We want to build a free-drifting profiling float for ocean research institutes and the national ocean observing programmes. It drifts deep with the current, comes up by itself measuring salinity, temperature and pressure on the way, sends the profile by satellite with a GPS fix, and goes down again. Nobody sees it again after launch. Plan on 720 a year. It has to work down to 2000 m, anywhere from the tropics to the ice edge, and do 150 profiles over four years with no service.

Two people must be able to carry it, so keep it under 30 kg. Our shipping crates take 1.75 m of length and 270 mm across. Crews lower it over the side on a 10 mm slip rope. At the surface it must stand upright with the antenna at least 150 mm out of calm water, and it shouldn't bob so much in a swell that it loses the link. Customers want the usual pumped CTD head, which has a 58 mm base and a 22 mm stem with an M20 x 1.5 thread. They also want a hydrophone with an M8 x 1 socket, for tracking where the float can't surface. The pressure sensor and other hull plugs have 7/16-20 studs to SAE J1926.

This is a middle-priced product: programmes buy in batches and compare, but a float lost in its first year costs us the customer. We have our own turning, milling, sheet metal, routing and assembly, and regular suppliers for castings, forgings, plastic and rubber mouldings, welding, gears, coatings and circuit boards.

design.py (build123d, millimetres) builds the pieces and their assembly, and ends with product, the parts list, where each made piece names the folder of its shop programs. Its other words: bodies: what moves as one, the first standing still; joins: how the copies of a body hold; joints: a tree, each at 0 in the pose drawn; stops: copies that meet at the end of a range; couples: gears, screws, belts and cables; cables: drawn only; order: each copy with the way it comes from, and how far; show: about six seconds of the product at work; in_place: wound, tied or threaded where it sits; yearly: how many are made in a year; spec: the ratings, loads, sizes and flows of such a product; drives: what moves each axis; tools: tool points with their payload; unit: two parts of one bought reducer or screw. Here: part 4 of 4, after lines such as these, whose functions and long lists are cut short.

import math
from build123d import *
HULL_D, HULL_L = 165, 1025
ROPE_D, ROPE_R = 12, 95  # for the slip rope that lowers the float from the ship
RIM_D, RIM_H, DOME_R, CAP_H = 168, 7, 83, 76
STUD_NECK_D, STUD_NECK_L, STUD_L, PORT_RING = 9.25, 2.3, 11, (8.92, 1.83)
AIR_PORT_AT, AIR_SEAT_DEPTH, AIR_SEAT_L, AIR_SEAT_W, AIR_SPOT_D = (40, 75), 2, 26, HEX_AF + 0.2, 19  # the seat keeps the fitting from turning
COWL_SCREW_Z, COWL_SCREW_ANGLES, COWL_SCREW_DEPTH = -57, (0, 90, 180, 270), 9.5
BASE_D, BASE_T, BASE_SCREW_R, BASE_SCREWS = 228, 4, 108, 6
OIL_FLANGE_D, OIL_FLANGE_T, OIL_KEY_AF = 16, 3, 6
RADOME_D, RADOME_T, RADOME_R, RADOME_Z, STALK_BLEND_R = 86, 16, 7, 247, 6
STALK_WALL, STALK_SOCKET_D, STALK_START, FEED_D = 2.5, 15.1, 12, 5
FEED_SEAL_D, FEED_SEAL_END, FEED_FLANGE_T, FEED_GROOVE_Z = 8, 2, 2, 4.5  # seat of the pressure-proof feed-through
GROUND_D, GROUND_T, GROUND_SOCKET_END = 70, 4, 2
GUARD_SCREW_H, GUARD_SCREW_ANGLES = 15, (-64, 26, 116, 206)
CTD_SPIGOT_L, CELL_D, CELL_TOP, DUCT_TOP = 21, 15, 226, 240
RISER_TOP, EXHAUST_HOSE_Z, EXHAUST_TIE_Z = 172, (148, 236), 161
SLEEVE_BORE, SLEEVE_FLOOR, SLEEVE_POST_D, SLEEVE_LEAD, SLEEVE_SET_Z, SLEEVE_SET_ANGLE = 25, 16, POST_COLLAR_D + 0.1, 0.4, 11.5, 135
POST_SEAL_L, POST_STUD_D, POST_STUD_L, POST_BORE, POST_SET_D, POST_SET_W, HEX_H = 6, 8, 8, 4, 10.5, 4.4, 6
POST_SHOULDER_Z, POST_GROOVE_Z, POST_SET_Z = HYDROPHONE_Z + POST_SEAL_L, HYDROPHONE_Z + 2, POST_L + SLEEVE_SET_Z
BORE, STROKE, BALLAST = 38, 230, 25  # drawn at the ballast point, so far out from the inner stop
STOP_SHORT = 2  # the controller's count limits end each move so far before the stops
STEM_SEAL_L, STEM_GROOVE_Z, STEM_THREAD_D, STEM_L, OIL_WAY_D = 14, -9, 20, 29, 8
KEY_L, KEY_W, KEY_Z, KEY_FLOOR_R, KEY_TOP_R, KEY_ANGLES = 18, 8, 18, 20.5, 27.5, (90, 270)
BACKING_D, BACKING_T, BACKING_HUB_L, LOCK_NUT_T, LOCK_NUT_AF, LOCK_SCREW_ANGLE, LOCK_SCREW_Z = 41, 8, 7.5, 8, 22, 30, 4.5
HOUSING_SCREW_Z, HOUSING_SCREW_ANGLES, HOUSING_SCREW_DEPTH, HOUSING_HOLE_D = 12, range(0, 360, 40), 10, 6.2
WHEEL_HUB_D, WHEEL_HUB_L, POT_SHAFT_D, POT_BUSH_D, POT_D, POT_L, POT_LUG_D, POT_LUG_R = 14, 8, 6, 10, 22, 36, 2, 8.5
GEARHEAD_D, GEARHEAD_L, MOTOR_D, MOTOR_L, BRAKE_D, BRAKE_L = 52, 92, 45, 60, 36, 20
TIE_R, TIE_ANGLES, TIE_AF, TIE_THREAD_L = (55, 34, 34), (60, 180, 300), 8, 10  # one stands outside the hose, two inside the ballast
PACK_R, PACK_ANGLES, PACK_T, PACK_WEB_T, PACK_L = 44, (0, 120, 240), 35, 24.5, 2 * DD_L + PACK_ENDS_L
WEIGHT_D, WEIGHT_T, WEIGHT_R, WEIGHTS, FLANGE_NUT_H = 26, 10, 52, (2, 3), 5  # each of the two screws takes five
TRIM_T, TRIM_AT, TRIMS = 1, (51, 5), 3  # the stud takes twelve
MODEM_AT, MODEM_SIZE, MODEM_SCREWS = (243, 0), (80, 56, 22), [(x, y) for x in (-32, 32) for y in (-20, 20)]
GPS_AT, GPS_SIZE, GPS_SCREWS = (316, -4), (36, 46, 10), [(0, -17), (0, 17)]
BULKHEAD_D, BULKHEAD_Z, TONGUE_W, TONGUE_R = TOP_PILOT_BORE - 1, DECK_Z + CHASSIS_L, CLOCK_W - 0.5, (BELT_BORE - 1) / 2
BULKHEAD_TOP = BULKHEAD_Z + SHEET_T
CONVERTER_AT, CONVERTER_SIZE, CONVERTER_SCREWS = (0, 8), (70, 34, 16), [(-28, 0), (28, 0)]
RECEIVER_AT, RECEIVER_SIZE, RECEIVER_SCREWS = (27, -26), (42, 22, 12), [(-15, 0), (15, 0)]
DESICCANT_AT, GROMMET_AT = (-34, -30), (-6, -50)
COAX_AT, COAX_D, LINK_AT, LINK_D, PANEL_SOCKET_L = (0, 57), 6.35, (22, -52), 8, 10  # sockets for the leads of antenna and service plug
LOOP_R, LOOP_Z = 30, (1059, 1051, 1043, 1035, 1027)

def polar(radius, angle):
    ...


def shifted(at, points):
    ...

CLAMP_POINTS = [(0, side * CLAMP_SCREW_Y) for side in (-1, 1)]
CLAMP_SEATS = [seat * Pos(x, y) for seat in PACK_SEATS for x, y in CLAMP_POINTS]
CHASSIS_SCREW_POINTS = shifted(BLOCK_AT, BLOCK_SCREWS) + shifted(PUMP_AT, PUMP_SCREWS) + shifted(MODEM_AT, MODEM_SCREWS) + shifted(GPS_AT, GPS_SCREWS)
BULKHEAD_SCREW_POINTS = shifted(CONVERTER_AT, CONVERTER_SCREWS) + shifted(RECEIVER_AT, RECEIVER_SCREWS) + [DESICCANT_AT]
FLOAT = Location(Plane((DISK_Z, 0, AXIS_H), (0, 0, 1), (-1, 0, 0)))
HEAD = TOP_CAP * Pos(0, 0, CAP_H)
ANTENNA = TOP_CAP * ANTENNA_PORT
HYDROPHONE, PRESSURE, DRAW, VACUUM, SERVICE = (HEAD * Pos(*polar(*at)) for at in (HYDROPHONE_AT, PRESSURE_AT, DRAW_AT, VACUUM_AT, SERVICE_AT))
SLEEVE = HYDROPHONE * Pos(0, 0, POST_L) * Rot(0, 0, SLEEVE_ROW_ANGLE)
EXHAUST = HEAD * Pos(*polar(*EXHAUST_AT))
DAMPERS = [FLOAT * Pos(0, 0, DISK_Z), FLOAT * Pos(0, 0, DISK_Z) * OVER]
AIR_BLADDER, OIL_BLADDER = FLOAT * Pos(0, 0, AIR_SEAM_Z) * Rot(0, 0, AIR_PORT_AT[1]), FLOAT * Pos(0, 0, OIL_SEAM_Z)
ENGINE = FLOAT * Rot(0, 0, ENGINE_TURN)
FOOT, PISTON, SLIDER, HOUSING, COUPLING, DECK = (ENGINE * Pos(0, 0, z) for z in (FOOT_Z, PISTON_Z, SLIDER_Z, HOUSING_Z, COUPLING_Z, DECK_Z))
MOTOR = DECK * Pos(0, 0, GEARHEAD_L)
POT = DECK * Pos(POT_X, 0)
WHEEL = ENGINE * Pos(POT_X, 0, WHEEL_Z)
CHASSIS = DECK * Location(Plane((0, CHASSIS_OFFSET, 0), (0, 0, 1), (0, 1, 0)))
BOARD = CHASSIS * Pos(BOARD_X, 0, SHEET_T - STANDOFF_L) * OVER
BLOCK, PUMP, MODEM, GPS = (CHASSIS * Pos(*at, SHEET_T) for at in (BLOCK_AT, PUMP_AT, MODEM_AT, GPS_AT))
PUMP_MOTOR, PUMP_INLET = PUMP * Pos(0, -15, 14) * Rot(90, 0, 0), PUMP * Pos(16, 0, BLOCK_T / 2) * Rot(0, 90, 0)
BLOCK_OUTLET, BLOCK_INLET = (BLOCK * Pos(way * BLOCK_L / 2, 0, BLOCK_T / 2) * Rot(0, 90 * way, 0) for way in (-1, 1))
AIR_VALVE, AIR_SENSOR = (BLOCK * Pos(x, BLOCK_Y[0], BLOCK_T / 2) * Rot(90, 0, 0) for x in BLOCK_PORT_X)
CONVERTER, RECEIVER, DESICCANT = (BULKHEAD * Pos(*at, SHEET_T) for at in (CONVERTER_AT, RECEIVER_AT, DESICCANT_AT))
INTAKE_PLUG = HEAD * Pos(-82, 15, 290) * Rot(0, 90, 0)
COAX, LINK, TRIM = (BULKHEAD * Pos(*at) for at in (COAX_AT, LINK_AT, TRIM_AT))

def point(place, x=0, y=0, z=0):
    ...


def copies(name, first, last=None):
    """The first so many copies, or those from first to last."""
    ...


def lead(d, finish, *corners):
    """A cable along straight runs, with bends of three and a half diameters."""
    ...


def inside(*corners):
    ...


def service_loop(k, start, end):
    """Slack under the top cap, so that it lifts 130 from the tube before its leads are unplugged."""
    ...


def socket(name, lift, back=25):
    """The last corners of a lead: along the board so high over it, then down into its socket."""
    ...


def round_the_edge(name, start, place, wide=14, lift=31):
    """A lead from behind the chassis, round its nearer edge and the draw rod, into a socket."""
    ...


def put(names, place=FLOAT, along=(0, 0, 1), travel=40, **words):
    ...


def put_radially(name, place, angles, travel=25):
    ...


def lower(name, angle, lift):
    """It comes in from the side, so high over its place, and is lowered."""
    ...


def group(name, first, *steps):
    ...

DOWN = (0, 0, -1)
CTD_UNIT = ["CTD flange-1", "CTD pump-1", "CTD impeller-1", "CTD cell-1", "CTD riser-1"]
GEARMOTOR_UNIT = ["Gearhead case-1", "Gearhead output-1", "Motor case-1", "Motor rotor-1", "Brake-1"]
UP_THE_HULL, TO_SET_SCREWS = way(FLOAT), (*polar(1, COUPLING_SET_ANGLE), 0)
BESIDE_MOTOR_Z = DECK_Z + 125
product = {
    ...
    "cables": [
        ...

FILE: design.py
        lead(3, "black plastic", point(MOTOR, MOTOR_D / 2 + 2.5, 0, MOTOR_L - 8), point(MOTOR, 38, 0, MOTOR_L - 8), *socket("motor", 24)),
        lead(2, "blue plastic", point(MOTOR, BRAKE_D / 2 + 2.5, 0, MOTOR_L + BRAKE_L - 7), point(MOTOR, 30, 0, MOTOR_L + BRAKE_L - 7), *socket("brake", 30, 45)),
        lead(2.5, "grey plastic", point(POT, z=POT_L), point(POT, z=POT_L + 30), *inside((46, -14, BESIDE_MOTOR_Z - 25)), *socket("potentiometer", 36, 85)),
        lead(2, "blue plastic", *round_the_edge("valve", (0, 0, 34), AIR_VALVE)),
        lead(2, "grey plastic", *round_the_edge("air pressure", (0, 0, 24), AIR_SENSOR)),
        lead(2, "black plastic", *round_the_edge("air pump", (0, 0, 34), PUMP_MOTOR, 17)),
        lead(3, "grey plastic", *round_the_edge("modem", (0, MODEM_SIZE[1] / 2, 10), MODEM, lift=20)),
        lead(2.5, "grey plastic", *round_the_edge("GPS", (0, -GPS_SIZE[1] / 2, 5), GPS)),
        lead(2.5, "brown plastic", point(MODEM, MODEM_SIZE[0] / 2, GPS_AT[1], 5), point(GPS, -GPS_SIZE[0] / 2, 0, 5)),
        lead(3, "grey plastic", point(CONVERTER, -13, -CONVERTER_SIZE[1] / 2, 13), *inside((GROMMET_AT[0] - 2, GROMMET_AT[1], BULKHEAD_TOP + 13), (GROMMET_AT[0] - 2, GROMMET_AT[1], BULKHEAD_Z - 15)), *socket("CTD", 36, -25)),
        lead(2.5, "grey plastic", point(RECEIVER, -14, 0, RECEIVER_SIZE[2]), point(RECEIVER, -14, 0, 28), *inside((GROMMET_AT[0] + 2, GROMMET_AT[1], BULKHEAD_TOP + 28), (GROMMET_AT[0] + 2, GROMMET_AT[1], BULKHEAD_Z - 14)), *socket("receiver", 26, -18)),
        lead(3, "black plastic", point(HEAD, z=-STEM_L), *inside((0, 0, LOOP_Z[0]), (18, 12, LOOP_Z[0])), *service_loop(0, 75, 345), *inside((*CONVERTER_AT, LOOP_Z[0] - 12)), point(CONVERTER, z=CONVERTER_SIZE[2])),
        lead(2.5, "brown plastic", point(ANTENNA, z=RADOME_Z + GROUND_T), point(ANTENNA, z=STALK_START)),
        lead(2.5, "brown plastic", point(ANTENNA, z=FEED_SEAL_END + 0.5), point(ANTENNA, z=-49), *service_loop(1, 225, 45), *inside((40, 38, LOOP_Z[1]), (16, 54, LOOP_Z[1] - 6), (*COAX_AT, 1030)), point(COAX, z=PANEL_SOCKET_L)),
        lead(2.5, "brown plastic", point(COAX, z=-PANEL_SOCKET_L), point(COAX, z=-24), point(MODEM, MODEM_SIZE[0] / 2 + 18, 20, 16), point(MODEM, MODEM_SIZE[0] / 2, 20, 16)),
        lead(2, "grey plastic", point(SERVICE, z=-STUD_L), point(SERVICE, z=LOOP_Z[4] - HULL_L - CAP_H), *service_loop(4, 90, -45), *inside((*LINK_AT, LOOP_Z[4])), point(LINK, z=PANEL_SOCKET_L)),
        lead(2, "grey plastic", point(LINK, z=-PANEL_SOCKET_L), point(LINK, z=-22), *socket("service", 40, 0)[1:]),
        lead(2, "black plastic", point(HYDROPHONE, z=POST_SHOULDER_Z + POST_STUD_L + 2), point(HYDROPHONE, z=LOOP_Z[2] - HULL_L - CAP_H), *service_loop(2, 45, 270), *inside((*shifted(RECEIVER_AT, [(12, 0)])[0], LOOP_Z[2])), point(RECEIVER, 12, 0, RECEIVER_SIZE[2])),
        lead(2, "black plastic", point(PRESSURE, z=-STUD_L), point(PRESSURE, z=LOOP_Z[3] - HULL_L - CAP_H), *service_loop(3, 270, 495), *inside((*shifted(CONVERTER_AT, [(-22, -8)])[0], LOOP_Z[3])), point(CONVERTER, -22, -8, CONVERTER_SIZE[2])),
        lead(2, "white plastic", point(EXHAUST, 14, 0, EXHAUST_HOSE_Z[1] + 32), point(HEAD, 12, 28, 288), point(HEAD, -35, 17, 284), point(INTAKE_PLUG)),
    ],
    "order": [
        group("oil cylinder", "Cylinder foot-1", put("Foot O-ring-1"), put("Stem O-ring-1", along=DOWN, travel=50), put("Oil cylinder-1")),
        group("ram", "Piston-1", put("Backup ring-1", along=DOWN), put("Piston O-ring-1", along=DOWN), put("Piston wear band-1"), put("Piston rod-1"), put("Guide piston-1"), put("Guide wear band-1"),
              put(["Ball screw-1", "Ball nut-1"], travel=250), put("Nut set screw-1", ENGINE, (1, 0, 0), 20), put("Backing ring-1", travel=90), put("Thrust bearing rollers-1", travel=80)),
        group("battery frame", "Battery frame-1", put(copies("Clamp insert", len(CLAMP_SEATS)))),
        group("battery cage", "Battery tray-1", put(copies("Tie rod", 3)), put(copies("Tie screw", 3), along=DOWN), put(copies("Ballast screw", 2), along=DOWN, travel=80), put(copies("Ballast nut", 2), travel=70),
              put("@battery frame"), put(copies("Tie screw", 4, 6), travel=70)),
        group("bearing housing", "Bearing housing-1", put("Thrust bearing washer-1", along=DOWN)),
        group("motor", "Motor plate-1", put(copies("Plate grommet", 3)), put(GEARMOTOR_UNIT, travel=50), put(copies("Gearhead screw", 4), along=DOWN), put("Drive key-2", ENGINE, (1, 0, 0), 8), put("Coupling-1", along=DOWN),
              put("Coupling set screw-2", ENGINE, TO_SET_SCREWS, 10), put(["Potentiometer-1", "Potentiometer shaft-1"]), put("Potentiometer nut-1", along=DOWN), put("Potentiometer wheel-1", along=DOWN), put("Wheel set screw-1", WHEEL, (1, 0, 0), 10),
              put("Draw rod-1"), put("Rod screw-1", along=DOWN)),  # the coupling is then turned until the potentiometer reads 2.85 turns, the ballast point
        group("valve block", "Valve block-1", put(["Air valve-1", "Air valve plunger-1"], AIR_VALVE), put("Air pressure sensor-1", AIR_SENSOR), put("Check valve-1", BLOCK_INLET), put("Hose tail-1", BLOCK_OUTLET),
              put("Pump hose-1", BLOCK_INLET), put(["Air pump-1", "Air pump rotor-1"], BLOCK_INLET), put("Air filter-1", PUMP_INLET)),
        group("chassis", "Chassis-1", put(copies("Standoff", 6), CHASSIS), put(copies("Clinch nut", 2), along=DOWN, travel=10), put(copies("Chassis nut", 2), travel=10), put("@valve block", CHASSIS), put(["Modem-1", "GPS receiver-1"], CHASSIS),
              put(copies("Module screw", len(CHASSIS_SCREW_POINTS)), BOARD), put("Controller board-1", BOARD), put(copies("Board screw", 6), BOARD)),
        group("bulkhead", "Bulkhead-1", put("Trim stud-1", along=DOWN), put("Bulkhead grommet-1"), put(["Coax socket-1", "Service socket-1"], along=DOWN), put(["Coax nut-1", "Socket nut-1"]),
              put(["CTD converter-1", "Acoustic receiver-1", "Desiccant-1"]), put(copies("Deck screw", len(BULKHEAD_SCREW_POINTS)), along=DOWN)),
        group("feed-through", "Feed-through-1", put("Feed O-ring-1", ANTENNA, DOWN)),
        group("antenna", "Antenna base-1", put("@feed-through", ANTENNA), put("Antenna stalk-1", ANTENNA), {"put": ["Antenna potting-1"], "in_place": "poured"},
              put("Ground plate-1", ANTENNA), put("Antenna element-1", ANTENNA), put("Radome-1", ANTENNA), put("Port O-ring-2", ANTENNA, DOWN)),
        group("hydrophone", "Hydrophone post-1", put("Port O-ring-3", along=DOWN)),
        group("pressure sensor", "Pressure sensor-1", put("Port O-ring-4", along=DOWN)),
        group("draw plug", "Seal plug-1", put("Port O-ring-5", along=DOWN)),
        group("relief valve", "Relief valve-1", put("Port O-ring-6", along=DOWN)),
        group("service plug", "Service plug-1", put("Port O-ring-7", along=DOWN)),
        group("CTD", CTD_UNIT, put("Stem O-ring-2", along=DOWN), put("CTD guard-1", travel=220), *put_radially("Guard screw", HEAD, GUARD_SCREW_ANGLES, 7)),
        group("head", "Top cap-1", put(copies("Cap O-ring", 3, 4), along=DOWN, travel=50), put(copies("Cap backup ring", 3, 4), along=DOWN, travel=50),
              put("@service plug"), put("Top anode-1"), put("Top anode screw-1"), put("@CTD"), put("Stem nut-2", along=DOWN, travel=120),
              put("Exhaust hose-1"), put("Exhaust clamp-1", travel=90), put("Exhaust plug-1"), put("@pressure sensor"), put("@hydrophone"), put("Hydrophone O-ring-1"), put("Hydrophone sleeve-1"),
              put("Hydrophone-1", travel=90), put("Sleeve set screw-1", SLEEVE, (*polar(1, SLEEVE_SET_ANGLE), 0), 14), put("@antenna", ANTENNA)),
        # The bladders' clamps are crimped on the bench
        group("air fitting", "Air fitting-1", put("Air frit-1", along=DOWN)),
        group("air bladder", "Air bladder top-1", put("Air bladder bottom-1", along=DOWN), put("Air clamp-1"), put("@air fitting"), put("Port O-ring-1")),
        group("oil bladder", "Oil bladder top-1", put("Oil bladder bottom-1", along=DOWN), put("Oil clamp-1"), put("Oil fitting-1"), put("Port O-ring-8")),
        group("cowling", "Cowling-1", put(copies("Cowling insert", BASE_SCREWS), along=DOWN), *put_radially("Cowling sleeve", FLOAT, COWL_SCREW_ANGLES)),
        group("damper 1", "Damper half-1", put(copies("Damper insert", 2), DAMPERS[0])),
        group("damper 2", "Damper half-2", put(copies("Damper insert", 3, 4), DAMPERS[1])),
        group("float", "Bottom cap-1", put(copies("Cap O-ring", 2)), put(copies("Cap backup ring", 2)),
              put("Foot dowel-1", travel=100), put("@oil cylinder", travel=130), put("Stem nut-1", along=DOWN), put("Anode-1", along=DOWN), put("Anode screw-1", along=DOWN),
              put("@cowling", along=DOWN, travel=70), *put_radially("Cowling screw", FLOAT, COWL_SCREW_ANGLES), put("@air bladder", along=DOWN, travel=130), put("Air nut-1", travel=100),
              put("Bladder hose-1", travel=90), put("@battery cage", travel=750), put("Collar-1", travel=70),
              put("@ram", travel=80), put("Guide cylinder-1", travel=420), *put_radially("Guide key", ENGINE, KEY_ANGLES), *put_radially("Key screw", ENGINE, KEY_ANGLES),
              put(copies("Clamp pillar", len(CLAMP_SEATS))),  # only now, so that the collar's spanner has its swing
              put("@bearing housing", travel=160), *put_radially("Housing screw", ENGINE, HOUSING_SCREW_ANGLES),  # turned to the step of 40 degrees that suits the hose
              put(["Bearing outer ring-1", "Bearing inner ring-1"], travel=80), put("Bearing nut-1", travel=80), *put_radially("Lock screw", ENGINE, [LOCK_SCREW_ANGLE], 8), put("Drive key-1", ENGINE, (1, 0, 0), 10),
              put(copies("Motor spacer", 3), travel=80), put("@motor", travel=110), put(copies("Plate screw", 3), travel=160), put("Coupling set screw-1", ENGINE, TO_SET_SCREWS, 8),
              put("@chassis", travel=180), put(copies("Chassis screw", 2), along=DOWN, travel=20), put("@bulkhead", travel=110), put(copies("Bulkhead screw", 2)),
              # The engine is tested from a bench supply; the packs go in only then
              *[lower(weight, TIE_ANGLES[1 + (k >= WEIGHTS[0])], 70) for k, weight in enumerate(copies("Ballast weight", sum(WEIGHTS)))],
              *[lower(nut, angle, 70) for nut, angle in zip(copies("Ballast nut", 3, 4), TIE_ANGLES[1:])],
              *[lower(f"{name}-{k}", angle, lift) for name, lift in (("Battery pack", PACK_L + 15), ("Battery pad", 15), ("Battery clamp", 15)) for k, angle in enumerate(PACK_ANGLES, 1)],
              *[lower(screw, PACK_ANGLES[k // len(CLAMP_POINTS)], 20) for k, screw in enumerate(copies("Clamp screw", len(CLAMP_SEATS)))], put("Hull tube-1", travel=1100),
              *[put(weight) for weight in copies("Trim weight", TRIMS)], put("Ballast nut-5"), put("@head", travel=120), put("Draw screw-1"), put("@draw plug"), put("@relief valve"),
              put("@oil bladder", along=DOWN, travel=90), put("Fill clamp-1", along=DOWN), put("Fill plug-1", along=DOWN),  # after OIL_ML of hydraulic oil, which is not drawn
              put("Cowling base-1", along=DOWN), put(copies("Base screw", BASE_SCREWS), along=DOWN),
              put("@damper 1", DAMPERS[0], (0, 1, 0), 120), put("@damper 2", DAMPERS[1], (0, 1, 0), 120), put(copies("Damper screw", 2), DAMPERS[0], DOWN), put(copies("Damper screw", 3, 4), DAMPERS[1], DOWN),
              put("Intake plug-1", along=(-1, 0, 0))),
        {"put": copies("Foam cradle", 2)},
        put("@float", Location(), travel=120),
    ],
    "show": [
        {"move": {"air valve": 1.5}, "seconds": 0.4},
        {"move": {"piston": STOP_SHORT - BALLAST}, "seconds": 0.8},
        {"move": {"air valve": 0}, "seconds": 0.3},
        {"move": {"piston": 80, "CTD pump": 720}, "seconds": 1.5},
        {"move": {"piston": STROKE - STOP_SHORT - BALLAST, "CTD pump": 1440}, "seconds": 1.5},
        {"move": {"air pump": 1440}, "seconds": 1, "steady": True},
        {"move": {"air valve": 1.5, "piston": 0}, "seconds": 1.5},
    ],
    "spec": {
        "grams": 25200,
        "volts": 15,
        "work": [{"drive": "piston", "by": "motor", "out": "piston", "travel": STROKE, "newtons": 22900, "rated": 25700}],
        "loads": [{"joint": "piston", "newtons": 22900}, {"in": "Oil cylinder-1", "bar": 202},
                  {"on": "Damper half-1", "newtons": 265, "way": UP_THE_HULL, "at": point(DAMPERS[0], 0, ROPE_R)},
                  {"in": "Hull tube-1", "bar": 202}],  # on the tube it acts from outside
        "flows": [
            {"of": "oil", "bar": 202, "in": point(PISTON, z=-5), "out": point(OIL_BLADDER), "bore": OIL_KEY_AF - 1},
            {"of": "air", "bar": 0.8, "in": point(PUMP_INLET, z=12), "out": point(AIR_BLADDER, AIR_PORT_AT[0]), "bore": 2},
            {"of": "sea water", "bar": 0.1, "in": point(HEAD, z=DUCT_TOP - 2), "out": point(EXHAUST, z=RISER_TOP + 10), "bore": 3},  # the storage plug is pulled before launch
        ],
    },
}
